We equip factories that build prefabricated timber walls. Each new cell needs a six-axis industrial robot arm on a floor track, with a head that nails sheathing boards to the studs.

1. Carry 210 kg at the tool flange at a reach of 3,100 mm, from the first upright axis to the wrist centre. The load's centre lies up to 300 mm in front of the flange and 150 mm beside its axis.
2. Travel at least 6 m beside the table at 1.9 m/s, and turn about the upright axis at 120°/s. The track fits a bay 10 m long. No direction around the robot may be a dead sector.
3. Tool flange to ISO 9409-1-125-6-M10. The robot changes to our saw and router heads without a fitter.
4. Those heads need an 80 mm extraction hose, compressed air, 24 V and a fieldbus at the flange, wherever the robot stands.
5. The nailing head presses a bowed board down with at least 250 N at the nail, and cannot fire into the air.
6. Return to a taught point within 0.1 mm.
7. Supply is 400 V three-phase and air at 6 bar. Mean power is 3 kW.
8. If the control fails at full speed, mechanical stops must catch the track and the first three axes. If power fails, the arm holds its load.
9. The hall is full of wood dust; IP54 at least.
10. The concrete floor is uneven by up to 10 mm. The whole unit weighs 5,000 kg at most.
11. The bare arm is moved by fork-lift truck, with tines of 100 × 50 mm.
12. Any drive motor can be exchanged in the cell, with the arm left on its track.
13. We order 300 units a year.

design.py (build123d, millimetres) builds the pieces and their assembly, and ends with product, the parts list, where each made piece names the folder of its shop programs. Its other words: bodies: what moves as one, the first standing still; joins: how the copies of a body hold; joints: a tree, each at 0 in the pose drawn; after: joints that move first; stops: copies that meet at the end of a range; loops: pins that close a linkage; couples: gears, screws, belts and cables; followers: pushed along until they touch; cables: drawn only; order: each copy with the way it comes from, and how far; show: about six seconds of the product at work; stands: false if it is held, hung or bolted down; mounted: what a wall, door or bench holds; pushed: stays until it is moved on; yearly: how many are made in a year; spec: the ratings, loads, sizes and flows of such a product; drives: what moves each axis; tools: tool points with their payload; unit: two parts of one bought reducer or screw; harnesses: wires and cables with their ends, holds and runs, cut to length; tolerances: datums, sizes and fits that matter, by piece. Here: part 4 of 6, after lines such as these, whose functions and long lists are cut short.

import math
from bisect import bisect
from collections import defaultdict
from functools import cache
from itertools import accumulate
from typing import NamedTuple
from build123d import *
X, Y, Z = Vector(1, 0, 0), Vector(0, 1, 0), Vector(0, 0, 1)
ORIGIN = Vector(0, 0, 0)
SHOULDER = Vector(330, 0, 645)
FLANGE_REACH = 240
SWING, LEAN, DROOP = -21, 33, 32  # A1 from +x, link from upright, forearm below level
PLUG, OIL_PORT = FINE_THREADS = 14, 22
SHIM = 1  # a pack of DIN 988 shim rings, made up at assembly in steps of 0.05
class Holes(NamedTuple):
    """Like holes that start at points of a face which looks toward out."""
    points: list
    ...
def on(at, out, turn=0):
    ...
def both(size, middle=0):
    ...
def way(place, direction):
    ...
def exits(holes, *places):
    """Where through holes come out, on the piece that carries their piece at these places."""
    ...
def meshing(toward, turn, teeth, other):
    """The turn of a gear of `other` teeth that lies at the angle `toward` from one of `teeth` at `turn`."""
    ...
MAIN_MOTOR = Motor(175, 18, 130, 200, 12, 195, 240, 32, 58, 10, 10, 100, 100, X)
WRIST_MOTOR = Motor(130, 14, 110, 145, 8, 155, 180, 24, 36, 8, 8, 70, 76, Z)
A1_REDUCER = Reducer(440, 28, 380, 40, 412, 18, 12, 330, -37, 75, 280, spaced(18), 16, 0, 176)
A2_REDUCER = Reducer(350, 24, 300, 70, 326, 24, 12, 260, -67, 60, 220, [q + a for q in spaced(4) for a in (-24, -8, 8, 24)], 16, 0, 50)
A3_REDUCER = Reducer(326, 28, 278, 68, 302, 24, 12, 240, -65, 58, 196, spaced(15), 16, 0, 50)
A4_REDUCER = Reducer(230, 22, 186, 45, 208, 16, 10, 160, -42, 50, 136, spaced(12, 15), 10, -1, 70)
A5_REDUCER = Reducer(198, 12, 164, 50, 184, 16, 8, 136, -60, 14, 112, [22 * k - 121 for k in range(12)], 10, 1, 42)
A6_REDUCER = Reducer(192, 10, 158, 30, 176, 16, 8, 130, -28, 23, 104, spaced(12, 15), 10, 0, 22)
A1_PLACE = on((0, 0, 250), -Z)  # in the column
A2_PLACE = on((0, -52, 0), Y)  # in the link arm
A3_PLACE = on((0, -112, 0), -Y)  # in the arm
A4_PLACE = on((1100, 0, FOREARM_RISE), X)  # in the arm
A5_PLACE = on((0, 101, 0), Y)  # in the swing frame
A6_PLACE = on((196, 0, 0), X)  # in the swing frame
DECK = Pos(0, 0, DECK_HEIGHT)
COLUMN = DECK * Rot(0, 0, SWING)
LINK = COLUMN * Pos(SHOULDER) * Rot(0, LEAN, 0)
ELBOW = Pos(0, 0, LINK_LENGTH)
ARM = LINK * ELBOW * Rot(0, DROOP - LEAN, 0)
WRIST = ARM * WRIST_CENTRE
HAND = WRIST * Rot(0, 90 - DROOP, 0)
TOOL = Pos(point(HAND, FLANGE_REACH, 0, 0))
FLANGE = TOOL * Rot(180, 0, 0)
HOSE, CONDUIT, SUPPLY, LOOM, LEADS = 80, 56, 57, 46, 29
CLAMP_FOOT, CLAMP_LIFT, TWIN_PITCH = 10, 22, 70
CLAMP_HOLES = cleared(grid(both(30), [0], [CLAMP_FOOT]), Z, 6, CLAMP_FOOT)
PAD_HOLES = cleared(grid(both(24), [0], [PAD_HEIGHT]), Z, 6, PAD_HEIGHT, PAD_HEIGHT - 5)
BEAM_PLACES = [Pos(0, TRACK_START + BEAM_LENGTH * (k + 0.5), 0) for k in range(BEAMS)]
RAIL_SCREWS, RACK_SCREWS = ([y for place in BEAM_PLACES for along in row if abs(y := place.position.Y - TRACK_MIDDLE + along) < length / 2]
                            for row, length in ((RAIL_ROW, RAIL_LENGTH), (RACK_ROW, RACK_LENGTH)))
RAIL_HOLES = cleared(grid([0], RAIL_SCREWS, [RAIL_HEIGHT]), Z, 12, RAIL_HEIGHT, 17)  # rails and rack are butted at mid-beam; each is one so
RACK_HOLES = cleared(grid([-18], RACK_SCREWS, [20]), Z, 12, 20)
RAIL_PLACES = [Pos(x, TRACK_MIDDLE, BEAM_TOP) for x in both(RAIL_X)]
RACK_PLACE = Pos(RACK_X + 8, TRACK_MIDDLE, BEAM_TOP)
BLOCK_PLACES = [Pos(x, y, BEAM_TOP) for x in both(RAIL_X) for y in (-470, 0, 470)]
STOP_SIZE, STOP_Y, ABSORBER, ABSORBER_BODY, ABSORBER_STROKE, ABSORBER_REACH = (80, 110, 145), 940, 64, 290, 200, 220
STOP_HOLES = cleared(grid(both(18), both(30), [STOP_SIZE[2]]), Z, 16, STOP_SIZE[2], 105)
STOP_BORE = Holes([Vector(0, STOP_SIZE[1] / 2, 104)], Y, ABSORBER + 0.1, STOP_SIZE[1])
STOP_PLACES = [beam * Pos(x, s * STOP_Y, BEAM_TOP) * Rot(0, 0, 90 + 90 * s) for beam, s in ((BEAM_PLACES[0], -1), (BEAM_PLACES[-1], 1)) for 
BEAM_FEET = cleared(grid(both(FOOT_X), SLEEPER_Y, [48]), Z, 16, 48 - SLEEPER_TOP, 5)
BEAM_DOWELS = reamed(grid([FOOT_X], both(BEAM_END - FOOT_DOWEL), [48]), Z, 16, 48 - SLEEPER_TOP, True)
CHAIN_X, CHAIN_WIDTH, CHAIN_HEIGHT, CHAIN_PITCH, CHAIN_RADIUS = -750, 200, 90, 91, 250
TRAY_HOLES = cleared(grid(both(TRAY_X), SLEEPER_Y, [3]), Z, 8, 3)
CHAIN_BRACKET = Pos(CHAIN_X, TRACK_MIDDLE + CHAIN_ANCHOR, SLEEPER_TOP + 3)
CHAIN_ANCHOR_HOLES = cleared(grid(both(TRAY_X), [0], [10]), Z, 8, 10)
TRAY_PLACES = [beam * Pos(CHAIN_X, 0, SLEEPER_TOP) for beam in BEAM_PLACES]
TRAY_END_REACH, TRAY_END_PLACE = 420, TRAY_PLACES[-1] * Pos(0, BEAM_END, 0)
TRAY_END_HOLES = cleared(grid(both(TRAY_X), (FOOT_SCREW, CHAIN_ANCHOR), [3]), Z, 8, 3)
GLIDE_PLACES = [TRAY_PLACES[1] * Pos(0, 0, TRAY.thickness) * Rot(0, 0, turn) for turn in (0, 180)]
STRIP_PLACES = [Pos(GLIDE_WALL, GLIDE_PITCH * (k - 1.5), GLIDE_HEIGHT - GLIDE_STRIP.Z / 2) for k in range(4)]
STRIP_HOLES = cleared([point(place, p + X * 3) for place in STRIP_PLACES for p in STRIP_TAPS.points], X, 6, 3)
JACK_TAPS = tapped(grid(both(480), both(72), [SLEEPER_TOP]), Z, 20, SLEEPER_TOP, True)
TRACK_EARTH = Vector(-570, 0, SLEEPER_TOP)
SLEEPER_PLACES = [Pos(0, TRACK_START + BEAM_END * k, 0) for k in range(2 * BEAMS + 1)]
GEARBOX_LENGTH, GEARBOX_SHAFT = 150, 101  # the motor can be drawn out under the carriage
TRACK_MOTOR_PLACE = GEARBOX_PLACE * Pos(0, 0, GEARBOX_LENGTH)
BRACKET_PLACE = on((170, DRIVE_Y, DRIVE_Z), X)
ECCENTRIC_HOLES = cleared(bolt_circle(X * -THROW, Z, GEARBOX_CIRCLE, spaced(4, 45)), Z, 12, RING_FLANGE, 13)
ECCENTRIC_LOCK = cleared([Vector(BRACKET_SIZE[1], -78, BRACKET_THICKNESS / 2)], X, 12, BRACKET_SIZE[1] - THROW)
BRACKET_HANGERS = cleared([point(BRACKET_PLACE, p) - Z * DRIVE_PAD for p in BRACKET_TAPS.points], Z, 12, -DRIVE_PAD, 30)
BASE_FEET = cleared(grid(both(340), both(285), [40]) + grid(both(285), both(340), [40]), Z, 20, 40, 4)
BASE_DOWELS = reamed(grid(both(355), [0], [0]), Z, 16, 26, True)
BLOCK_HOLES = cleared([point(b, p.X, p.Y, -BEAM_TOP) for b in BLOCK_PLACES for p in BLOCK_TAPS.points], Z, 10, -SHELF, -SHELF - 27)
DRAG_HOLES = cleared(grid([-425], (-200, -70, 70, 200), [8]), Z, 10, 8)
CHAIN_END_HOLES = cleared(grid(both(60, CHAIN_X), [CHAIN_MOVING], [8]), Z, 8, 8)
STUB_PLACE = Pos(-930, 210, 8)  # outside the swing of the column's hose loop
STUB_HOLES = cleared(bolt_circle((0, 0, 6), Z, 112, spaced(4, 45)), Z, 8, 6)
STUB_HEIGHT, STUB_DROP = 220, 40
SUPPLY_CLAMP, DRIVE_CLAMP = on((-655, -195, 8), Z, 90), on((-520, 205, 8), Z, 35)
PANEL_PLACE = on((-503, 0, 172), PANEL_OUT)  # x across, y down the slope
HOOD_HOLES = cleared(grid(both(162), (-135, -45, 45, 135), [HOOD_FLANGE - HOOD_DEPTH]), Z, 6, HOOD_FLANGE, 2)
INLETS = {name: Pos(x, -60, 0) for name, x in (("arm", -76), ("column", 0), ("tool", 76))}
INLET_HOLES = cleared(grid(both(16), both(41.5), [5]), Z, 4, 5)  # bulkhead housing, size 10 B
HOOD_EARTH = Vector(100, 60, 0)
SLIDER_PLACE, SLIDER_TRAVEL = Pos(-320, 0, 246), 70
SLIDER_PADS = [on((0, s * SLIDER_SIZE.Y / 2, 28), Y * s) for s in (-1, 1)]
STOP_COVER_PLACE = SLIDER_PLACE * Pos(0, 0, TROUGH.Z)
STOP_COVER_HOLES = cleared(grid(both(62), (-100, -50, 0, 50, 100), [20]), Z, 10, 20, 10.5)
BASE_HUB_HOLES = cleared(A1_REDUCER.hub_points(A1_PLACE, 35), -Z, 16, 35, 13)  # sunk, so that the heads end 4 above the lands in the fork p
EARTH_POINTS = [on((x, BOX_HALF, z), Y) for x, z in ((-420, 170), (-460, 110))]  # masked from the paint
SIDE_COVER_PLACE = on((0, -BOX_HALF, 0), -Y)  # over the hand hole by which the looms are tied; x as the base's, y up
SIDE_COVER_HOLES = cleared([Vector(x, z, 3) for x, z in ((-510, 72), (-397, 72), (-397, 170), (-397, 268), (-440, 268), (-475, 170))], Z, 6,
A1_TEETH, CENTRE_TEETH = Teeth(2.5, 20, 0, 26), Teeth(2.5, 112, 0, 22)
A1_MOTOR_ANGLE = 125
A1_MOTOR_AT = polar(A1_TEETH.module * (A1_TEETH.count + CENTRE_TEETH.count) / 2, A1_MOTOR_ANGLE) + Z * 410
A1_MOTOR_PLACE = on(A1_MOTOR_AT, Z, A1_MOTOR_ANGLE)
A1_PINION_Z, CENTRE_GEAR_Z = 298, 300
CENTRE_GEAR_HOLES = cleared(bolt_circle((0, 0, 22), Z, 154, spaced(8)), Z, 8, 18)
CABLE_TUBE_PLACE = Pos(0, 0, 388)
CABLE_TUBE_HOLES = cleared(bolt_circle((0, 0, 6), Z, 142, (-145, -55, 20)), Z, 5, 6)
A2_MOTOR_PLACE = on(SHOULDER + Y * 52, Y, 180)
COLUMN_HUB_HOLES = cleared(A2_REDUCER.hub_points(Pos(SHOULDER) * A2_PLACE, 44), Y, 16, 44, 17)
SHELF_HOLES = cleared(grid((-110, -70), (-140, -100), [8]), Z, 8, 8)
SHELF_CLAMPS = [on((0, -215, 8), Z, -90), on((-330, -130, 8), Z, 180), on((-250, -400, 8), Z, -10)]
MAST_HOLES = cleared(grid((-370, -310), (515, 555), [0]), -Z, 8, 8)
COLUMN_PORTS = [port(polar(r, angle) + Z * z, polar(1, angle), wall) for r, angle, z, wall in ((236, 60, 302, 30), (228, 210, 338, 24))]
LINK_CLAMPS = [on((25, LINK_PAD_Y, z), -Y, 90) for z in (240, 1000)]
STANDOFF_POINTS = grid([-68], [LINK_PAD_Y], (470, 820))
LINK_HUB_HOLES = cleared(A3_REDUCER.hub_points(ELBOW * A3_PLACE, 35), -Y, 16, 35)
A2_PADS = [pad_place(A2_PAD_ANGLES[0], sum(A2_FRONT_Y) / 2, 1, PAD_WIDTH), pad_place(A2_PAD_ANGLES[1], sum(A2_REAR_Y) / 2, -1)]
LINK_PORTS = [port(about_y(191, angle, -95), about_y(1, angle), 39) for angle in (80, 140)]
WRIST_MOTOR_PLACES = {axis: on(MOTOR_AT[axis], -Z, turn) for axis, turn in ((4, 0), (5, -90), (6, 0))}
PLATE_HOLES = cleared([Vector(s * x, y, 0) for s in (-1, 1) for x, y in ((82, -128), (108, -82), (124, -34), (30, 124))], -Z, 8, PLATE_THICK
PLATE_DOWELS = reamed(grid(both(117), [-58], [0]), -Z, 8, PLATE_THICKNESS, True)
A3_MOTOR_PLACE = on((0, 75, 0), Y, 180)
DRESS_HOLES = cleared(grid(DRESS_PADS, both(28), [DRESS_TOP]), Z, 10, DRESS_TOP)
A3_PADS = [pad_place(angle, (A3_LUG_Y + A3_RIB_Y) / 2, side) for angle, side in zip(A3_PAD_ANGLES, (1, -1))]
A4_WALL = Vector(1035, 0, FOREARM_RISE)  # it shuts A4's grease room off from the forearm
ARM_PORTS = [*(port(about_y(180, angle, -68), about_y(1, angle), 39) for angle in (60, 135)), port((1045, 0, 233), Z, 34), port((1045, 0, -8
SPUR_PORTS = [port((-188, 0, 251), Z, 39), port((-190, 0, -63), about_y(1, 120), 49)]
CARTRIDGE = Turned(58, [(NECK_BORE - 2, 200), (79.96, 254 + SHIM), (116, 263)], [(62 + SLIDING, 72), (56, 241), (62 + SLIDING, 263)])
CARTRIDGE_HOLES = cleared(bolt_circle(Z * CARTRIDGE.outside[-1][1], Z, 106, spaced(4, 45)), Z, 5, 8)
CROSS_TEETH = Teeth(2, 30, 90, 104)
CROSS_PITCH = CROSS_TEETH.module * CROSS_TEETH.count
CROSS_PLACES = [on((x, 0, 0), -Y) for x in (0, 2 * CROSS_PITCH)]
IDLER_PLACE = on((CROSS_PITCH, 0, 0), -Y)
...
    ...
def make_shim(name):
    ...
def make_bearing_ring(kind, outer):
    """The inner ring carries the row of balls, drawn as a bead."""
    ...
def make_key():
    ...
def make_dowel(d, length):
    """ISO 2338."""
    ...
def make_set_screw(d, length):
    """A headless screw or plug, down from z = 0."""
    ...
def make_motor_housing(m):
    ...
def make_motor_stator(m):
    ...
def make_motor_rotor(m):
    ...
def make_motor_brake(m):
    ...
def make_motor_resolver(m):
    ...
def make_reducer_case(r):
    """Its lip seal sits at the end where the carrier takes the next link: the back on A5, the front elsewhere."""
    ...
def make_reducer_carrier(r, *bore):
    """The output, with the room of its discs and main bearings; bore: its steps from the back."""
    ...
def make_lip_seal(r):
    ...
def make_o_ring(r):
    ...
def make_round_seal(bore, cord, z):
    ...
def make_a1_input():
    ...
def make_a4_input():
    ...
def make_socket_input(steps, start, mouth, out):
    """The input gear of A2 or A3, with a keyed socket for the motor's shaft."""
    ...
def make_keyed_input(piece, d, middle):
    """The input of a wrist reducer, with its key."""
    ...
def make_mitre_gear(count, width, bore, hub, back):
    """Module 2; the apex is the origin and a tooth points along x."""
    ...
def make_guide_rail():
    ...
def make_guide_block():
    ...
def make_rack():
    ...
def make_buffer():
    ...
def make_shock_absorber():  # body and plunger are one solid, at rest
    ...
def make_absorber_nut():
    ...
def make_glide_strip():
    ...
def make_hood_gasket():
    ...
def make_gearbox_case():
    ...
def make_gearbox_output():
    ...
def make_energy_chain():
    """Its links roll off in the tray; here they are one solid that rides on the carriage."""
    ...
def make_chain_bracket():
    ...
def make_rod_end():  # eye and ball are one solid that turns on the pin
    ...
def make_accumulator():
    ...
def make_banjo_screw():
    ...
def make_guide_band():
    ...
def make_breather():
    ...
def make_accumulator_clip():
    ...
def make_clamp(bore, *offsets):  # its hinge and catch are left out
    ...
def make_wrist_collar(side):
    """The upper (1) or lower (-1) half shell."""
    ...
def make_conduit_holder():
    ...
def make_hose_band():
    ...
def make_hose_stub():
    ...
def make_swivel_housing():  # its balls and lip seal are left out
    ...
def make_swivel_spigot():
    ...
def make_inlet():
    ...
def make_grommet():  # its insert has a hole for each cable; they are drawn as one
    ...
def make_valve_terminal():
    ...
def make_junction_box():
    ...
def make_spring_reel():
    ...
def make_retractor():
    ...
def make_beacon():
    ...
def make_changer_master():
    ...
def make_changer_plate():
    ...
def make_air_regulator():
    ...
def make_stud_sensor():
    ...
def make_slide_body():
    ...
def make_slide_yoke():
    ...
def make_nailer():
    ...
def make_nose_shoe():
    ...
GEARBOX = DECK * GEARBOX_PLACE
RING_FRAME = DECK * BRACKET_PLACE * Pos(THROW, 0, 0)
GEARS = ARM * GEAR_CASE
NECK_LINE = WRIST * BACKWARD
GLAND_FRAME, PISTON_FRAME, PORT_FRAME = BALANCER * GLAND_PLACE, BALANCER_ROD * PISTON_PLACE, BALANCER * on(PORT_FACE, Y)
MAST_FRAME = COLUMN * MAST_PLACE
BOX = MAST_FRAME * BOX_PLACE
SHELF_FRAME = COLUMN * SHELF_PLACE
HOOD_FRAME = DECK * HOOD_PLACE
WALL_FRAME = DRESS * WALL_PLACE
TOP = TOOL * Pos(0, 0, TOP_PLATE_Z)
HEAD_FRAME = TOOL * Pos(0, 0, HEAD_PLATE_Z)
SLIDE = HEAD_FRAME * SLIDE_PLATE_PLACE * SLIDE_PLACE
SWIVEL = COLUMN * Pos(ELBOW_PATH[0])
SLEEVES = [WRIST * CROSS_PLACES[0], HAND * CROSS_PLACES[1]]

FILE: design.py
CROSS_SHAFTS = [WRIST * CROSS_PLACES[0] * Rot(0, 0, CROSS_TURN), HAND * CROSS_PLACES[1] * Rot(0, 0, CROSS_TURN + 90 - DROOP)]
IDLER_FRAME = HAND * IDLER_PLACE
A5_INPUT = WRIST * on(ORIGIN, Y, A5_INPUT_TURN)
A6_INPUT = HAND * on((2 * CROSS_PITCH, 0, 0), X, DROOP - 90)
A1_ROTOR = COLUMN * on(A1_MOTOR_AT, Z, meshing(A1_MOTOR_ANGLE, 0, CENTRE_TEETH.count, A1_TEETH.count))
A1_PINION_FRAME = A1_ROTOR * Pos(0, 0, A1_PINION_Z - A1_MOTOR_AT.Z)
MAIN_MOTORS = [COLUMN * A1_MOTOR_PLACE, COLUMN * A2_MOTOR_PLACE, ARM * A3_MOTOR_PLACE, DECK * TRACK_MOTOR_PLACE]  # A1, A2, A3, track
MAIN_ROTORS = [A1_ROTOR, MAIN_MOTORS[1] * Rot(0, 0, 180), MAIN_MOTORS[2] * Rot(0, 0, 180), MAIN_MOTORS[3]]

WRIST_MOTORS = [GEARS * WRIST_MOTOR_PLACES[axis] for axis in (4, 5, 6)]
WRIST_ROTORS = [GEARS * PINION_PLACES[axis] * Rot(180, 0, 0) for axis in (4, 5, 6)]
REDUCERS = {1: A1_REDUCER, 2: A2_REDUCER, 3: A3_REDUCER, 4: A4_REDUCER, 5: A5_REDUCER, 6: A6_REDUCER}
CASES = {1: COLUMN * A1_PLACE, 2: LINK * A2_PLACE, 3: ARM * A3_PLACE, 4: ARM * A4_PLACE, 5: HAND * A5_PLACE, 6: HAND * A6_PLACE}
CARRIERS = {1: DECK * A1_PLACE, 2: COLUMN * Pos(SHOULDER) * A2_PLACE, 3: LINK * ELBOW * A3_PLACE, 4: CASES[4], 5: WRIST * A5_PLACE,
            6: FLANGE * Pos(0, 0, A6_PLACE.position.X - FLANGE_REACH)}
BEARING_SEATS = {"6003": [(SLEEVES[0], 76), (SLEEVES[0], 38), (SLEEVES[1], 76), (SLEEVES[1], 38), (IDLER_FRAME, 92), (GEARS, 20)],
                 "6903": [(NECK_LINE, 38)], "6803": [(NECK_LINE, 475)], "6007": [(NECK_LINE, 58), (NECK_LINE, 241)], "6816": [(SLEEVES[0], 72)],
                 "6904": [(GEARS, 53)], "6908": [(GEARS, 71)], "6807": [(GEARS, 112)], "6912": [(GEARS, 89)], "6811": [(GEARS, 113)]}
SEAL_SEATS = {"A4 wheel seal": (GEARS, 123), "A5 wheel seal": (GEARS, 120), "A6 wheel seal": (GEARS, 63), "A5 shaft seal": (NECK_LINE, 256), "A6 shaft seal": (NECK_LINE, 46)}
KEYS = [frame * Pos((Vector(slot.a) + Vector(slot.b)) / 2) for frame, slot in [
    (NECK_LINE, LARGE_KEY), (NECK_LINE, SMALL_KEY), *((f, slot) for f in CROSS_SHAFTS for slot in (SMALL_KEY, CROSS_KEY)), (A5_INPUT, A5_INPUT_KEY)]]
HOLDERS = [TOOL * HOLDER_SEATS[0], TOOL * HOLDER_SEATS[1] * Pos(0, 0, HOLDER.thickness) * Rot(0, 180, 0)]
STANDOFFS = [LINK * on(p, -Y) for p in STANDOFF_POINTS] + [TOOL * on(p, taps.out) for taps in HOLDER_TAPS for p in taps.points]
CLAMPS = {"Hose clamp": [MAST_FRAME * MAST_CLAMPS["pipe front"], *(LINK * PROFILE_PLACE * c for c in PIPE_CLAMPS), WALL_FRAME * WALL_UNITS["clamp"],
                         DRESS * DRESS_CLAMPS["loop"], DRESS * DRESS_CLAMPS["tail"], HOLDERS[0] * HOLDER_CLAMPS[0], MAST_FRAME * MAST_CLAMPS["pipe rear"]],
          "Conduit clamp": [SHELF_FRAME * SHELF_CLAMPS[0], SHELF_FRAME * SHELF_CLAMPS[2],
                            *(DRESS * DRESS_CLAMPS[f"{name} conduit"] for name in ("arm", "tool", "wrist")), HOLDERS[1] * HOLDER_CLAMPS[1]],
          "Conduit guide": [DRESS * DRESS_CLAMPS["guide"]],
          "Twin clamp": [LINK * c for c in LINK_CLAMPS],
          "Loom clamp": [SHELF_FRAME * SHELF_CLAMPS[1], DRESS * DRESS_CLAMPS["loom"]], "Lead clamp": [MAST_FRAME * MAST_CLAMPS["loom"], DECK * DRIVE_CLAMP],
          "Supply clamp": [DECK * SUPPLY_CLAMP]}
ON_SHEET, ON_PROFILE = [CLAMPS["Hose clamp"][3], CLAMPS["Hose clamp"][6], CLAMPS["Conduit clamp"][5]], CLAMPS["Hose clamp"][1:3]
HOSE_BANDS = [DECK * STUB_PLACE * Pos(0, 0, STUB_HEIGHT), SWIVEL * Pos(0, 0, SWIVEL_HEIGHT), COLUMN * on(ELBOW_PATH[-1], -X),
              LINK * PIPE_PLACE * on(Z * PIPE_SPAN[0], -Z, 90), LINK * PIPE_PLACE * on(Z * PIPE_SPAN[1], Z, -90)]
PADS = [frame * place for frame, places in ((DECK * SLIDER_PLACE, SLIDER_PADS), (LINK, A2_PADS), (ARM, A3_PADS)) for place in places]
PORTS = {"Grease plug": [("column", COLUMN, COLUMN_PORTS), ("link", LINK, LINK_PORTS), ("arm", ARM, ARM_PORTS)],
         "Oil plug": [("arm", ARM, SPUR_PORTS), ("wrist", WRIST, WRIST_PORTS), ("hand", HAND, SWING_PORTS), ("hand", HAND * COVER_PLACE, COVER_PORTS),
                      ("hand", HAND * CAP_PLACE, CAP_PORTS)]}
PLUGS = {name: [(body, frame * on(hole.points[0] - hole.out * 1.5, hole.out)) for body, frame, ports in rooms for hole in ports] for name, rooms in PORTS.items()}
ABSORBERS = [place * on(STOP_BORE.points[0], Y) for place in STOP_PLACES]
JACKS = [place * Pos(p + Z * 20) for place in SLEEPER_PLACES for p in JACK_TAPS.points]
EARTHS = [*(DECK * place for place in EARTH_POINTS), HOOD_FRAME * Pos(HOOD_EARTH), SLEEPER_PLACES[0] * Pos(TRACK_EARTH)]


def axial(z, out):
    return Holes([Z * z], out, 0, 0)


SCREWS = {  # thread, length, the holes that they pass, the pieces' places
    "Beam screw": (16, 40, BEAM_FEET, BEAM_PLACES), "Rail screw": (12, 40, RAIL_HOLES, RAIL_PLACES), "Rack screw": (12, 40, RACK_HOLES, [RACK_PLACE]),
    "Stop screw": (16, 60, STOP_HOLES, STOP_PLACES), "Tray screw": (8, 16, TRAY_HOLES, TRAY_PLACES[:1] + TRAY_PLACES[2:]),
    "Glide rail screw": (8, 20, TRAY_HOLES, GLIDE_PLACES[:1]), "Glide strip screw": (6, 16, STRIP_HOLES, GLIDE_PLACES), "Block screw": (10, 40, BLOCK_HOLES, [DECK]),
    "Gearbox screw": (12, 30, ECCENTRIC_HOLES, [RING_FRAME]), "Eccentric screw": (12, 110, ECCENTRIC_LOCK, [DECK * BRACKET_PLACE]),
    "Hanger screw": (12, 70, BRACKET_HANGERS, [DECK]),
    "Track pinion screw": (12, 30, axial(-GEARBOX_SHAFT - 5, -Z), [GEARBOX]), "Drag plate screw": (10, 25, DRAG_HOLES, [DECK]),
    "Chain end screw": (8, 20, CHAIN_END_HOLES, [DECK]), "Stub screw": (8, 16, STUB_HOLES, [DECK * STUB_PLACE]),
    "Chain anchor screw": (8, 30, CHAIN_ANCHOR_HOLES, [CHAIN_BRACKET]), "Tray end screw": (8, 16, TRAY_END_HOLES, [TRAY_END_PLACE]),
    "Base screw": (20, 70, BASE_FEET, [DECK]), "Hood screw": (6, 20, HOOD_HOLES, [HOOD_FRAME]), "Earth screw": (8, 12, axial(1.2, Z), EARTHS),
    "Buffer screw": (6, 16, PAD_HOLES, PADS), "Stop cover screw": (10, 30, STOP_COVER_HOLES, [DECK * STOP_COVER_PLACE]),
    "Side cover screw": (6, 12, SIDE_COVER_HOLES, [DECK * SIDE_COVER_PLACE]),
    "Inlet screw": (4, 12, INLET_HOLES, [HOOD_FRAME * p for p in INLETS.values()]),
    "A1 case screw": (12, 50, A1_REDUCER.holes, [CASES[1]]), "A1 hub screw": (16, 50, BASE_HUB_HOLES, [DECK]),
    "Centre gear screw": (8, 30, CENTRE_GEAR_HOLES, [COLUMN * Pos(0, 0, CENTRE_GEAR_Z)]), "A1 pinion screw": (10, 60, axial(14, -Z), [A1_PINION_FRAME]),
    "Cable tube screw": (5, 16, CABLE_TUBE_HOLES, [COLUMN * CABLE_TUBE_PLACE]), "Main motor screw": (12, 40, MAIN_MOTOR.holes, MAIN_MOTORS),
    "A2 case screw": (12, 45, A2_REDUCER.holes, [CASES[2]]), "A2 hub screw": (16, 55, COLUMN_HUB_HOLES, [COLUMN]),
    "A3 case screw": (12, 50, A3_REDUCER.holes, [CASES[3]]), "A3 hub screw": (16, 60, LINK_HUB_HOLES, [LINK]),
    "Motor plate screw": (8, 40, PLATE_HOLES, [GEARS]), "Wrist motor screw": (8, 25, WRIST_MOTOR.holes, WRIST_MOTORS),
    "Pinion screw": (8, 30, axial(-46, -Z), WRIST_ROTORS),
    "A4 case screw": (10, 45, A4_REDUCER.holes, [CASES[4]]), "A4 hub screw": (10, 110, A4_REDUCER.hub_holes, [CARRIERS[4]]),
    "Cartridge screw": (5, 20, CARTRIDGE_HOLES, [NECK_LINE]), "Sleeve screw": (6, 30, SLEEVE_HOLES, SLEEVES), "Idler screw": (6, 35, axial(105, Z), [IDLER_FRAME]),
    "Cross gear screw": (6, 14, axial(CROSS_GEAR.outside[-1][1] + 2, Z), CROSS_SHAFTS),
    "A5 case screw": (8, 50, CAP_HOLES, [HAND * CAP_PLACE]), "A5 hub screw": (10, 90, A5_REDUCER.hub_holes, [CARRIERS[5]]),
    "A6 case screw": (8, 25, A6_REDUCER.holes, [CASES[6]]), "A6 hub screw": (10, 25, FLANGE_HOLES, [FLANGE]),
    "Cover screw": (5, 20, COVER_HOLES, [HAND * COVER_PLACE]), "Collar screw": (6, 30, COLLAR_HOLES, [ARM * COLLAR_PLACE]),
    "Barrel cap screw": (8, 40, BARREL_CAP_HOLES, [BALANCER]), "Gland screw": (8, 30, GLAND_HOLES, [GLAND_FRAME]),
    "Piston screw": (16, 40, axial(PISTON.bore[0][1], -Z), [PISTON_FRAME]), "Pin screw": (12, 80, axial(28, Z), PIN_PLACES),
    "Shelf screw": (8, 20, SHELF_HOLES, [SHELF_FRAME]), "Mast screw": (8, 20, MAST_HOLES, [MAST_FRAME]), "Box screw": (6, 16, BOX_FEET, [BOX]),
    "Swivel screw": (6, 25, SWIVEL_LOCK, [SWIVEL]),
    "Board screw": (3, 10, BOARD_HOLES, [BOX * Pos(0, 0, BOARD_Z)]), "Lid screw": (4, 12, LID_HOLES, [BOX * Pos(0, 0, BOX_SIZE[2])]),
    "Profile screw": (8, 120, PROFILE_HOLES, [LINK * PROFILE_PLACE]), "Dress plate screw": (10, 20, DRESS_HOLES, [DRESS]),
    "Wall screw": (8, 14, WALL_FEET, [WALL_FRAME]), "Cowl screw": (6, 10, COWL_HOLES, [DRESS * COWL_PLACE]),
    "Retractor screw": (6, 14, RETRACTOR_HOLES, [DRESS * RETRACTOR_PLACE]),
    "Valve screw": (6, 18, VALVE_HOLES, [WALL_FRAME * WALL_UNITS["valves"], HEAD_FRAME * HEAD_VALVES_PLACE]),
    "Junction screw": (6, 12, JUNCTION_HOLES, [WALL_FRAME * WALL_UNITS["junction"]]), "Reel screw": (8, 16, WALL_REEL_HOLES, [WALL_FRAME]),
    "Guide screw": (6, 16, GUIDE_HOLES, [WALL_FRAME * WALL_UNITS["guide"]]), "Beacon screw": (6, 12, BEACON_HOLES, [WALL_FRAME * WALL_UNITS["beacon"]]),
    "Short clamp screw": (6, 16, CLAMP_HOLES, ON_SHEET), "Long clamp screw": (6, 25, CLAMP_HOLES, ON_PROFILE),
    "Clamp screw": (6, 18, CLAMP_HOLES, [place for places in CLAMPS.values() for place in places if place not in ON_SHEET + ON_PROFILE]),
    "Changer screw": (10, 35, CHANGER_HOLES, [TOOL]), "Top plate screw": (10, 35, TOP_PLATE_HOLES, [TOP]),
    "Post head screw": (10, 35, POST_HEAD_HOLES, [TOP]), "Post foot screw": (10, 35, POST_FOOT_HOLES, [HEAD_FRAME]),
    "Standoff screw": (8, 90, HOLDER_HOLES, [TOOL * seat for seat in HOLDER_SEATS]), "Regulator screw": (6, 16, REGULATOR_HOLES, [TOP * REGULATOR_PLACE]),
    "Frame screw": (6, 20, HEAD_PLATE_HOLES, [HEAD_FRAME]), "Foot screw": (6, 16, FOOT_HOLES, [TOOL * Pos(0, 0, FOOT_Z)]),
    "Slide screw": (8, 50, SLIDE_HOLES, [SLIDE]), "Nailer screw": (8, 30, YOKE_HOLES, [SLIDE]), "Guard screw": (6, 16, GUARD_HOLES, [HEAD_FRAME * GUARD_PLACE]),
    "Visor screw": (6, 12, VISOR_HOLES, [HEAD_FRAME * VISOR_PLACE]), "Sensor screw": (6, 16, SENSOR_HOLES, [HEAD_FRAME * SENSOR_PLACE])}


def screws(name):
    d, length, holes, places = SCREWS[name]
    return [place * on(p - holes.out * holes.sink[1], holes.out) * make_screw(d, length) for place in places for p in holes.points]


def rings(kind, outer):
    return [frame * Pos(0, 0, z) * make_bearing_ring(kind, outer) for frame, z in BEARING_SEATS[kind]]


def shaft_seal(name):
    frame, z = SEAL_SEATS[name]
    bore, outside, width = SHAFT_SEALS[name]
    return frame * Pos(0, 0, z) * make_ring(bore, outside + 0.08, width)


SUN_GEAR = [(50, -39.95), (61.9, -30.05)]
SUN_BORE = [(50.06, -40), (62, -30)]

if __name__ == "__main__":
    assembly = Compound(children=[
        *[p * make_sleeper() for p in SLEEPER_PLACES],  # Sleeper
        *[p * make_track_beam() for p in BEAM_PLACES],  # Track beam
        *[p * make_guide_rail() for p in RAIL_PLACES],  # Guide rail
        *[p * make_guide_block() for p in BLOCK_PLACES],  # Guide block
        RACK_PLACE * make_rack(),  # Rack-1
        *[p * make_end_stop() for p in STOP_PLACES],  # End stop
        *[p * make_shock_absorber() for p in ABSORBERS],  # Shock absorber
        *[p * Pos(0, 0, -STOP_SIZE[1] - 10) * make_absorber_nut() for p in ABSORBERS],  # Absorber nut
        *[p * make_set_screw(20, 40) for p in JACKS],  # Jacking screw
        *[Pos(p - Z * 19) * make_dowel(16, 40) for p in exits(BEAM_DOWELS, *BEAM_PLACES)],  # Beam dowel
        *[p * make_glide_rail() for p in GLIDE_PLACES],  # Glide rail
        *[rail * p * make_glide_strip() for rail in GLIDE_PLACES for p in STRIP_PLACES],  # Glide strip
        *[p * make_chain_tray() for p in TRAY_PLACES],  # Chain tray
        TRAY_END_PLACE * make_tray_end(),  # Tray end-1
        Pos(CHAIN_X, 0, 0) * make_energy_chain(),  # Energy chain-1
        CHAIN_BRACKET * make_chain_bracket(),  # Chain bracket-1
        DECK * make_carriage(),  # Carriage-1
        DECK * BRACKET_PLACE * make_drive_bracket(),  # Drive bracket-1
        RING_FRAME * make_eccentric_ring(),  # Eccentric ring-1
        *[DECK * Pos(p - Z * 24) * make_dowel(16, 40) for p in BASE_DOWELS.points],  # Base dowel
        GEARBOX * make_gearbox_case(),  # Track gearbox case-1
        GEARBOX * make_gearbox_output(),  # Track gearbox output-1
        GEARBOX * make_socket_input([(50, 78.05), (61.9, 87.95), (50, 140)], 70.05, 140, 1),  # Track gearbox input-1
        GEARBOX * Pos(0, 0, -GEARBOX_SHAFT) * make_track_pinion(),  # Track pinion-1
        GEARBOX * Pos(0, 0, -GEARBOX_SHAFT - 5) * make_ring(13, 54, 5),  # Pinion washer-1
        DECK * make_drag_plate(),  # Drag plate-1
        DECK * STUB_PLACE * make_hose_stub(),  # Hose stub-1
        DECK * make_base(),  # Base-1
        DECK * Pos(0, 0, 162.5) * make_ring(125, 150, 12),  # Tube seal-1
        HOOD_FRAME * make_connector_hood(),  # Connector hood-1
        DECK * PANEL_PLACE * make_hood_gasket(),  # Hood gasket-1
        DECK * SLIDER_PLACE * make_stop_slider(),  # Stop slider-1
        DECK * STOP_COVER_PLACE * make_stop_cover(),  # Stop cover-1
        DECK * SIDE_COVER_PLACE * make_side_cover(),  # Side cover-1
        *[p * make_buffer() for p in PADS],  # Buffer
        *[p * make_set_screw(PLUG, 8) for _, p in PLUGS["Grease plug"]],  # Grease plug
        *[p * make_set_screw(PLUG, 8) for _, p in PLUGS["Oil plug"]],  # Oil plug
        *[HOOD_FRAME * p * make_inlet() for p in INLETS.values()],  # Inlet socket
        COLUMN * make_rotating_column(),  # Rotating column-1
        LINK * make_link_arm(),  # Link arm-1
        ARM * make_arm(),  # Arm-1
        WRIST * make_wrist_body(),  # Wrist body-1
        HAND * make_swing_frame(),  # Swing frame-1
        HAND * COVER_PLACE * make_gear_cover(),  # Gear cover-1
        HAND * CAP_PLACE * make_drum_cap(),  # Drum cap-1
        FLANGE * make_tool_flange(),  # Tool flange-1
        *[p * make_motor_housing(MAIN_MOTOR) for p in MAIN_MOTORS],  # Main motor housing
        *[p * make_motor_stator(MAIN_MOTOR) for p in MAIN_MOTORS],  # Main motor stator
        *[p * make_motor_rotor(MAIN_MOTOR) for p in MAIN_ROTORS],  # Main motor rotor
        *[p * make_motor_brake(MAIN_MOTOR) for p in MAIN_MOTORS],  # Main motor brake
        *[p * make_motor_resolver(MAIN_MOTOR) for p in MAIN_MOTORS],  # Main motor resolver
        *[p * make_motor_housing(WRIST_MOTOR) for p in WRIST_MOTORS],  # Wrist motor housing
        *[p * make_motor_stator(WRIST_MOTOR) for p in WRIST_MOTORS],  # Wrist motor stator
        *[p * make_motor_rotor(WRIST_MOTOR) for p in WRIST_ROTORS],  # Wrist motor rotor
        *[p * make_motor_brake(WRIST_MOTOR) for p in WRIST_MOTORS],  # Wrist motor brake
        *[p * make_motor_resolver(WRIST_MOTOR) for p in WRIST_MOTORS],  # Wrist motor resolver
        CASES[1] * make_reducer_case(A1_REDUCER),  # A1 reducer case-1
        CASES[2] * make_reducer_case(A2_REDUCER),  # A2 reducer case-1
        CASES[3] * make_reducer_case(A3_REDUCER),  # A3 reducer case-1
        CASES[4] * make_reducer_case(A4_REDUCER),  # A4 reducer case-1
        CASES[5] * make_reducer_case(A5_REDUCER),  # A5 reducer case-1
        CASES[6] * make_reducer_case(A6_REDUCER),  # A6 reducer case-1
        CASES[1] * make_lip_seal(A1_REDUCER),  # A1 lip seal-1
        CASES[2] * make_lip_seal(A2_REDUCER),  # A2 lip seal-1
        CASES[3] * make_lip_seal(A3_REDUCER),  # A3 lip seal-1
        CASES[4] * make_lip_seal(A4_REDUCER),  # A4 lip seal-1
        CASES[5] * make_lip_seal(A5_REDUCER),  # A5 lip seal-1
        CASES[6] * make_lip_seal(A6_REDUCER),  # A6 lip seal-1
        CASES[1] * make_o_ring(A1_REDUCER),  # A1 O ring-1

        CASES[2] * make_o_ring(A2_REDUCER),  # A2 O ring-1
        CASES[3] * make_o_ring(A3_REDUCER),  # A3 O ring-1
        CASES[4] * make_o_ring(A4_REDUCER),  # A4 O ring-1
        CASES[5] * make_o_ring(A5_REDUCER),  # A5 O ring-1
        CASES[6] * make_o_ring(A6_REDUCER),  # A6 O ring-1
        CARRIERS[1] * make_reducer_carrier(A1_REDUCER, (176.02, -25), (186.1, -10), (130, 75)),  # A1 reducer carrier-1
        CARRIERS[2] * make_reducer_carrier(A2_REDUCER, *SUN_BORE, (50.06, 60)),  # A2 reducer carrier-1
        CARRIERS[3] * make_reducer_carrier(A3_REDUCER, *SUN_BORE, (50.06, 58)),  # A3 reducer carrier-1
        CARRIERS[4] * make_reducer_carrier(A4_REDUCER, (70.02, -20), (80, -10), (70.02, 50)),  # A4 reducer carrier-1
        CARRIERS[5] * make_reducer_carrier(A5_REDUCER, (80, -46), (42.02, -20), (52, -10), (42.02, 14)),  # A5 reducer carrier-1
        CARRIERS[6] * make_reducer_carrier(A6_REDUCER, (22.02, -15), (30, -10), (22.02, 23)),  # A6 reducer carrier-1
        CASES[1] * make_a1_input(),  # A1 reducer input-1
        CARRIERS[2] * make_socket_input([*SUN_GEAR, (50, 94)], -60, 94, 1),  # A2 reducer input-1
        CASES[3] * make_socket_input([*SUN_GEAR, (50, 20)], -177, -177, -1),  # A3 reducer input-1
        CASES[4] * Rot(180, 0, 0) * make_a4_input(),  # A4 reducer input-1
        ARM * on(A4_WALL, -X) * make_ring(70, 100, 10),  # A4 input seal-1
        A5_INPUT * turned_piece(A5_INPUT_SHAFT, A5_INPUT_KEY),  # A5 reducer input-1
        A6_INPUT * make_keyed_input(A6_INPUT_SHAFT, SMALL_MITRE["bore"], 26),  # A6 reducer input-1
        COLUMN * Pos(0, 0, CENTRE_GEAR_Z) * make_centre_gear(),  # Centre gear-1
        A1_PINION_FRAME * make_a1_pinion(),  # A1 pinion-1
        COLUMN * CABLE_TUBE_PLACE * make_cable_tube(),  # Cable tube-1
        COLUMN * CABLE_TUBE_PLACE * make_tube_liner(),  # Tube liner-1
        GEARS * make_motor_plate(),  # Motor plate-1
        *[GEARS * Pos(p - Z * 15) * make_dowel(8, 30) for p in exits(PLATE_DOWELS)],  # Plate dowel
        GEARS * PINION_PLACES[4] * make_motor_pinion(4),  # A4 pinion-1
        GEARS * make_gear_wheel(4),  # A4 wheel-1
        GEARS * Pos(0, 0, TUBE_START[4]) * make_drive_tube(4),  # A4 drive tube-1
        GEARS * PINION_PLACES[5] * make_motor_pinion(5),  # A5 pinion-1
        GEARS * make_gear_wheel(5),  # A5 wheel-1
        GEARS * Pos(0, 0, TUBE_START[5]) * make_drive_tube(5),  # A5 drive tube-1
        GEARS * PINION_PLACES[6] * make_motor_pinion(6),  # A6 pinion-1
        GEARS * make_gear_wheel(6),  # A6 wheel-1
        GEARS * Pos(0, 0, TUBE_START[6]) * make_drive_tube(6),  # A6 drive tube-1
        *[GEARS * p * make_spline_hub(4) for p in HUB_PLACES[4]],  # A4 spline hub
        *[GEARS * p * make_spline_hub(5) for p in HUB_PLACES[5]],  # A5 spline hub
        *[GEARS * p * make_spline_hub(6) for p in HUB_PLACES[6]],  # A6 spline hub
        NECK_LINE * make_bearing_cartridge(),  # Bearing cartridge-1
        NECK_LINE * make_a5_shaft(),  # A5 shaft-1
        NECK_LINE * make_a6_shaft(),  # A6 shaft-1
        NECK_LINE * make_mitre_gear(**HOLLOW_MITRE),  # Large mitre pinion-1
        A5_INPUT * make_mitre_gear(**LARGE_MITRE),  # Large mitre wheel-1
        *[p * make_mitre_gear(**SMALL_MITRE) for p in (NECK_LINE, A6_INPUT)],  # Small mitre pinion
        *[p * make_mitre_gear(**SMALL_MITRE) for p in CROSS_SHAFTS],  # Small mitre wheel
        *[p * Pos(0, 0, SMALL_MITRE["back"]) * make_ring(17.1, 22, 2) for p in (*CROSS_SHAFTS, NECK_LINE)],  # Mesh ring
        *[p * make_bearing_sleeve() for p in SLEEVES],  # Bearing sleeve
        *[p * make_cross_shaft() for p in CROSS_SHAFTS],  # Cross shaft
        *[p * make_cross_gear() for p in CROSS_SHAFTS],  # Cross gear
        *[p * Pos(0, 0, CROSS_GEAR.outside[-1][1]) * make_ring(6.6, 22, 2) for p in CROSS_SHAFTS],  # Gear washer
        IDLER_FRAME * Rot(0, 0, meshing(0, CROSS_TURN + 90 - DROOP, CROSS_TEETH.count, CROSS_TEETH.count)) * make_idler_gear(),  # Idler gear-1
        IDLER_FRAME * make_idler_post(),  # Idler post-1
        *[p * make_key() for p in KEYS],  # Key
        SLEEVES[0] * Pos(0, 0, 65) * make_ring(80, 100, 7),  # Cheek seal-1
        shaft_seal("A4 wheel seal"),  # A4 wheel seal-1
        shaft_seal("A5 wheel seal"),  # A5 wheel seal-1
        shaft_seal("A6 wheel seal"),  # A6 wheel seal-1
        shaft_seal("A5 shaft seal"),  # A5 shaft seal-1
        shaft_seal("A6 shaft seal"),  # A6 shaft seal-1
        GEARS * Pos(0, 0, WHEELS[6].start - 0.2 - SHIM) * make_shim("Wheel shim"),  # Wheel shim-1
        NECK_LINE * Pos(0, 0, CARTRIDGE.outside[1][1] - SHIM) * make_shim("Cartridge shim"),  # Cartridge shim-1
        A5_INPUT * Pos(0, 0, LARGE_MITRE["back"]) * make_shim("Mitre shim"),  # Mitre shim-1
        *rings("6003", outer=False),  # 6003 inner ring
        *rings("6003", outer=True),  # 6003 outer ring
        *rings("6903", outer=False),  # 6903 inner ring
        *rings("6903", outer=True),  # 6903 outer ring
        *rings("6803", outer=False),  # 6803 inner ring
        *rings("6803", outer=True),  # 6803 outer ring
        *rings("6007", outer=False),  # 6007 inner ring
        *rings("6007", outer=True),  # 6007 outer ring
        *rings("6904", outer=False),  # 6904 inner ring
        *rings("6904", outer=True),  # 6904 outer ring
        *rings("6908", outer=False),  # 6908 inner ring
        *rings("6908", outer=True),  # 6908 outer ring
        *rings("6807", outer=False),  # 6807 inner ring
        *rings("6807", outer=True),  # 6807 outer ring
        *rings("6912", outer=False),  # 6912 inner ring
        *rings("6912", outer=True),  # 6912 outer ring
        *rings("6811", outer=False),  # 6811 inner ring
        *rings("6811", outer=True),  # 6811 outer ring
        *rings("6816", outer=False),  # 6816 inner ring
        *rings("6816", outer=True),  # 6816 outer ring
        BALANCER * make_barrel(),  # Balancer barrel-1
        BALANCER * make_barrel_cap(),  # Balancer cap-1
        GLAND_FRAME * make_gland(),  # Balancer gland-1
        GLAND_FRAME * Pos(0, 0, -38) * make_ring(40, 50.04, 25),  # Rod guide bush-1
        GLAND_FRAME * Pos(0, 0, -12) * make_ring(38.6, 50, 8),  # Rod seal-1
        GLAND_FRAME * Pos(0, 0, 6) * make_ring(39.4, 48, 5.8),  # Rod wiper-1
        GLAND_FRAME * make_round_seal(74.5, 3.5, -11.6),  # Gland O ring-1
        *[PORT_FRAME * Pos(0, 0, z) * make_ring(22.7, 30, PORT_WASHER) for z in (0, PORT_WASHER + BANJO_EYE)],  # Port washer
        PORT_FRAME * make_banjo_screw(),  # Banjo screw-1
        BALANCER * on(BREATHER, -Z) * make_breather(),  # Breather-1
        BALANCER * make_accumulator(),  # Nitrogen accumulator-1
        BALANCER * Pos(0, 0, 185) * make_accumulator_clip(),  # Accumulator clip-1
        BALANCER_ROD * make_piston_rod(),  # Piston rod-1
        PISTON_FRAME * make_piston(),  # Piston-1
        PISTON_FRAME * Pos(0, 0, -14) * make_ring(68.4, 80, 9),  # Piston seal-1
        PISTON_FRAME * Pos(0, 0, -29) * make_guide_band(),  # Piston guide band-1
        PISTON_FRAME * make_round_seal(39.2, 3, 8.1),  # Piston O ring-1
        *[p * make_rod_end() for p in (BALANCER, BALANCER_ROD * on(Z * EYE_REACH, -Z))],  # Rod end
        *[p * make_pivot_pin() for p in PIN_PLACES],  # Pivot pin
        *[p * make_pin_spacer() for p in PIN_PLACES],  # Pin spacer
        SHELF_FRAME * make_conduit_shelf(),  # Conduit shelf-1
        MAST_FRAME * make_mast(),  # Mast-1
        BOX * make_resolver_box(),  # Resolver box-1
        BOX * Pos(0, 0, BOARD_Z) * make_resolver_board(),  # Resolver board-1
        BOX * Pos(0, 0, BOX_SIZE[2]) * make_box_lid(),  # Box lid-1
        *[BOX * p * make_grommet() for p in GROMMET_PLACES],  # Grommet
        COLUMN * make_pipe_elbow(),  # Pipe elbow-1
        SWIVEL * make_swivel_housing(),  # Swivel housing-1
        SWIVEL * make_swivel_spigot(),  # Swivel spigot-1
        *[p * make_profile_spacer() for p in STANDOFFS],  # Profile spacer
        LINK * PROFILE_PLACE * make_pipe_profile(),  # Pipe profile-1
        LINK * PIPE_PLACE * make_link_pipe(),  # Link pipe-1
        *[p * make_hose_band() for p in HOSE_BANDS],  # Hose band
        *[p * make_clamp(HOSE, 0) for p in CLAMPS["Hose clamp"]],  # Hose clamp
        *[p * make_clamp(CONDUIT, 0) for p in CLAMPS["Conduit clamp"]],  # Conduit clamp
        CLAMPS["Conduit guide"][0] * make_clamp(CONDUIT + 3, 0),  # Conduit guide-1
        DRESS * RETRACTOR_PLACE * make_retractor(),  # Conduit retractor-1
        *[p * make_clamp(CONDUIT, *both(TWIN_PITCH / 2)) for p in CLAMPS["Twin clamp"]],  # Twin clamp
        *[p * make_clamp(LOOM, 0) for p in CLAMPS["Loom clamp"]],  # Loom clamp
        *[p * make_clamp(LEADS, 0) for p in CLAMPS["Lead clamp"]],  # Lead clamp
        *[p * make_clamp(SUPPLY, 0) for p in CLAMPS["Supply clamp"]],  # Supply clamp
        DRESS * make_dress_plate(),  # Dress plate-1
        WALL_FRAME * make_dress_wall(),  # Dress wall-1
        DRESS * COWL_PLACE * make_conduit_cowl(),  # Conduit cowl-1
        *[p * make_valve_terminal() for p in SCREWS["Valve screw"][3]],  # Valve terminal
        WALL_FRAME * WALL_UNITS["junction"] * make_junction_box(),  # Junction box-1
        WALL_FRAME * WALL_UNITS["reel"] * make_spring_reel(),  # Spring reel-1
        WALL_FRAME * WALL_UNITS["guide"] * make_hose_guide(),  # Hose guide-1
        WALL_FRAME * WALL_UNITS["beacon"] * make_beacon(),  # Beacon-1
        ARM * COLLAR_PLACE * make_wrist_collar(1),  # Upper collar-1
        ARM * COLLAR_PLACE * make_wrist_collar(-1),  # Lower collar-1
        ARM * COLLAR_PLACE * make_conduit_holder(),  # Conduit holder-1
        FLANGE * Pos(FLANGE_PIN.points[0] - Z * 10) * make_dowel(10, 20),  # Dowel-1
        TOOL * make_changer_master(),  # Changer master-1
        TOOL * make_changer_plate(),  # Changer plate-1
        TOP * make_top_plate(),  # Top plate-1
        *[p * make_clamp_plate() for p in HOLDERS],  # Clamp plate
        TOP * REGULATOR_PLACE * make_air_regulator(),  # Air regulator-1
        *[HEAD_FRAME * Pos(p + Z * PLATE) * make_head_post() for p in POST_POINTS],  # Head post
        HEAD_FRAME * make_head_plate(),  # Head plate-1
        *[HEAD_FRAME * p * make_side_frame() for p in FRAME_PLACES],  # Side frame
        TOOL * Pos(0, 0, FOOT_Z) * make_pressure_foot(),  # Pressure foot-1
        HEAD_FRAME * SLIDE_PLATE_PLACE * make_slide_plate(),  # Slide plate-1
        SLIDE * make_slide_body(),  # Feed cylinder-1
        SLIDE * make_slide_yoke(),  # Feed yoke-1
        SLIDE * make_nailer(),  # Nailer-1
        SLIDE * make_nose_shoe(),  # Nose shoe-1
        HEAD_FRAME * GUARD_PLACE * make_nailer_guard(),  # Nailer guard-1
        HEAD_FRAME * VISOR_PLACE * make_sensor_visor(),  # Sensor visor-1
        HEAD_FRAME * SENSOR_PLACE * make_stud_sensor(),  # Stud sensor-1
        *screws("Beam screw"),  # Beam screw
        *screws("Rail screw"),  # Rail screw
        *screws("Rack screw"),  # Rack screw
        *screws("Stop screw"),  # Stop screw
        *screws("Tray screw"),  # Tray screw
        *screws("Tray end screw"),  # Tray end screw
        *screws("Glide rail screw"),  # Glide rail screw
        *screws("Glide strip screw"),  # Glide strip screw
        *screws("Block screw"),  # Block screw
        *screws("Gearbox screw"),  # Gearbox screw
        *screws("Eccentric screw"),  # Eccentric screw
        *screws("Hanger screw"),  # Hanger screw
        *screws("Track pinion screw"),  # Track pinion screw
        *screws("Drag plate screw"),  # Drag plate screw
        *screws("Chain end screw"),  # Chain end screw
        *screws("Stub screw"),  # Stub screw
        *screws("Chain anchor screw"),  # Chain anchor screw
        *screws("Base screw"),  # Base screw
        *screws("Buffer screw"),  # Buffer screw
        *screws("Stop cover screw"),  # Stop cover screw
        *screws("Side cover screw"),  # Side cover screw
        *screws("Hood screw"),  # Hood screw
        *screws("Earth screw"),  # Earth screw
        *screws("Inlet screw"),  # Inlet screw
        *screws("A1 case screw"),  # A1 case screw
        *screws("A1 hub screw"),  # A1 hub screw
        *screws("Centre gear screw"),  # Centre gear screw
        *screws("A1 pinion screw"),  # A1 pinion screw
        *screws("Cable tube screw"),  # Cable tube screw
        *screws("Main motor screw"),  # Main motor screw
        *screws("A2 case screw"),  # A2 case screw
        *screws("A2 hub screw"),  # A2 hub screw
        *screws("A3 case screw"),  # A3 case screw
        *screws("A3 hub screw"),  # A3 hub screw
        *screws("Motor plate screw"),  # Motor plate screw
        *screws("Wrist motor screw"),  # Wrist motor screw
        *screws("Pinion screw"),  # Pinion screw
        *screws("A4 case screw"),  # A4 case screw
        *screws("A4 hub screw"),  # A4 hub screw
        *screws("Cartridge screw"),  # Cartridge screw
        *screws("Sleeve screw"),  # Sleeve screw
        *screws("Idler screw"),  # Idler screw
        *screws("Cross gear screw"),  # Cross gear screw
        *screws("A5 case screw"),  # A5 case screw
        *screws("A5 hub screw"),  # A5 hub screw
        *screws("A6 case screw"),  # A6 case screw
        *screws("A6 hub screw"),  # A6 hub screw
        *screws("Cover screw"),  # Cover screw
        *screws("Collar screw"),  # Collar screw
        *screws("Barrel cap screw"),  # Barrel cap screw
        *screws("Gland screw"),  # Gland screw
        *screws("Piston screw"),  # Piston screw
        *screws("Pin screw"),  # Pin screw
        *screws("Shelf screw"),  # Shelf screw
        *screws("Mast screw"),  # Mast screw
        *screws("Swivel screw"),  # Swivel screw
        *screws("Box screw"),  # Box screw
        *screws("Board screw"),  # Board screw
        *screws("Lid screw"),  # Lid screw
        *screws("Profile screw"),  # Profile screw
        *screws("Dress plate screw"),  # Dress plate screw
        *screws("Wall screw"),  # Wall screw
        *screws("Cowl screw"),  # Cowl screw
        *screws("Valve screw"),  # Valve screw
        *screws("Junction screw"),  # Junction screw
        *screws("Reel screw"),  # Reel screw
        *screws("Guide screw"),  # Guide screw
        *screws("Beacon screw"),  # Beacon screw
        *screws("Changer screw"),  # Changer screw
        *screws("Top plate screw"),  # Top plate screw
        *screws("Post head screw"),  # Post head screw
        *screws("Post foot screw"),  # Post foot screw
        *screws("Standoff screw"),  # Standoff screw
        *screws("Retractor screw"),  # Retractor screw
        *screws("Regulator screw"),  # Regulator screw
        *screws("Frame screw"),  # Frame screw
        *screws("Foot screw"),  # Foot screw
        *screws("Slide screw"),  # Slide screw
        *screws("Nailer screw"),  # Nailer screw
        *screws("Guard screw"),  # Guard screw
        *screws("Visor screw"),  # Visor screw
        *screws("Sensor screw"),  # Sensor screw
        *screws("Clamp screw"),  # Clamp screw
        *screws("Short clamp screw"),  # Short clamp screw
        *screws("Long clamp screw"),  # Long clamp screw
    ])

# ================================================================ Order of assembly; each step also says on which body its copies ride
# The reducers of A1 to A4 are filled with grease through their ports. The spur gears' chamber and the wrist are half filled with gear oil, ISO VG 150,
# so that 50 K of warming raise them by 0.25 bar only. Flat joints and shims get liquid sealant.
# The rack and the guide blocks are greased by hand, at the carriage's open ends.
# Radial lip seals are 0.2 tight in their seats; they are drawn as fitted
bodies, joins = defaultdict(list), []


def copies(name, count):
    return [f"{name}-{k + 1}" for k in range(count)]


def put(frame=None, side=None, travel=0, **riders):
    riders = {body: names.split(", ") if isinstance(names, str) else names for body, names in riders.items()}
    for body, names in riders.items():
        bodies[body] += names
    step = {"put": [name for names in riders.values() for name in names]}
    return step | {"from": way(frame, side), "travel": travel} if travel else step


def tighten(name, body, only=None):
    """A set of screws, or those of its piece number `only`."""
    _, length, holes, places = SCREWS[name]
    each = len(holes.points)
    names = copies(name, each * len(places))
    return put(places[(only or 1) - 1], holes.out, length + holes.sink[1] + 5, **{body: names[(only - 1) * each:only * each] if only else names})


def bench(name, frame, side, travel, *steps):
    return [{"group": name, "steps": list(steps)}, {"put": [f"@{name}"], "from": way(frame, side), "travel": travel}]


def join(how, copy, *others):
    joins.extend([copy, other, how] for other in others)
    return copy


def bearing(kind, number, side, travel, tight=("inner",), **seats):
    """seats: the body and the copy that take the inner ring, then the outer."""
    names = {body: join("press", f"{kind} {ring} ring-{number}", *[seat] * (ring in tight)) for ring, (body, seat) in zip(("inner", "outer"), seats.items())}
    return put(BEARING_SEATS[kind][number - 1][0], side, travel, **names)


def seal(name, side, travel, body, seat):
    return put(SEAL_SEATS[name][0], side, travel, **{body: join("press", f"{name}-1", seat)})


def key(number, body, shaft):  # a key sits tight in a P9 seat; it is drawn size on size
    return put(KEYS[number - 1], X, 8, **{body: join("press", f"Key-{number}", shaft)})


def motor(size, number, body, rotor):
    return {body: [f"{size} motor {part}-{number}" for part in ("housing", "stator", "brake", "resolver")], rotor: f"{size} motor rotor-{number}"}


def reducer(axis, case, carrier, sun):
    return put(CASES[axis], Z, 260, **{case: [f"A{axis} {part}-1" for part in ("reducer case", "lip seal", "O ring")],
                                      carrier: f"A{axis} reducer carrier-1", sun: f"A{axis} reducer input-1"})


def clamp(name, number, body):
    place = CLAMPS[name][number - 1]
    screw = "Short clamp screw" if place in ON_SHEET else "Long clamp screw" if place in ON_PROFILE else "Clamp screw"
    return [put(place, Z, 30, **{body: f"{name}-{number}"}), tighten(screw, body, SCREWS[screw][3].index(place) + 1)]


def buffers(body, *numbers):
    return [step for k in numbers for step in (put(PADS[k - 1], Z, 16, **{body: f"Buffer-{k}"}), tighten("Buffer screw", body, k))]


def plugs(*bodies):
    return [put(place, Z, 12, **{body: f"{name}-{k}"}) for name, places in PLUGS.items() for k, (body, place) in enumerate(places, 1) if body in bodies]


def wrist_motor(axis):
    k, rotor = axis - 3, f"a{axis}_rotor"
    return [*bench(f"A{axis} motor", GEARS, -Z, 120, put(**motor("Wrist", k, "arm", rotor)), put(GEARS, Z, 50, **{rotor: f"A{axis} pinion-1"}),
                   tighten("Pinion screw", rotor, k)), tighten("Wrist motor screw", "arm", k)]


def rail_screws(half):
    """Those of the near (-1) or far (1) half of both rails."""
    rows = 2 * RAIL_SCREWS
    return put(DECK, Z, 65, track=[name for name, y in zip(copies("Rail screw", len(rows)), rows) if y * half > 0])


def drive_tube(axis):
    """Welded, then slid on its spline behind the wrist."""
    body, tube = f"a{axis}_line", f"A{axis} drive tube-1"
    hubs = [put(GEARS, side, 20, **{body: join("weld", f"A{axis} spline hub-{k}", tube)}) for k, side in ((1, -Z), (2, Z))]
    return bench(f"A{axis} tube", GEARS, -Z, 1300, put(**{body: tube}), *hubs)


def cross_shaft(k, carrier):
    """Sleeve, shaft and mitre gear go in as one; the spur gear follows over the sleeve's screws. The cheek's bearing is pressed on the first sleeve while that is bare."""
    body, shaft, sleeve, frame = f"cross_shaft_{k}", f"Cross shaft-{k}", f"Bearing sleeve-{k}", SLEEVES[k - 1]
    if carrier == "wrist":
        sleeve_steps = bench("cheek bearing", frame, -Z, 80, put(wrist=sleeve), bearing("6816", 1, Z, 20, wrist=sleeve, hand="Swing frame-1"))
    else:
        sleeve_steps = [put(frame, -Z, 80, hand=sleeve)]
    return [*bench(f"sleeve {k}", frame, Z, 140, put(**{body: shaft}), bearing("6003", 2 * k - 1, -Z, 80, **{body: shaft, carrier: sleeve}),
                   *sleeve_steps, bearing("6003", 2 * k, -Z, 40, **{body: shaft, carrier: sleeve}),
                   put(frame, -Z, 30, **{body: f"Mesh ring-{k}"}), key(2 * k + 1, body, shaft), key(2 * k + 2, body, shaft),
                   put(frame, -Z, 30, **{body: join("press", f"Small mitre wheel-{k}", shaft)})),
            tighten("Sleeve screw", carrier, k), put(frame, Z, 30, **{body: join("press", f"Cross gear-{k}", shaft)}),
            put(frame, Z, 10, **{body: f"Gear washer-{k}"}), tighten("Cross gear screw", body, k)]
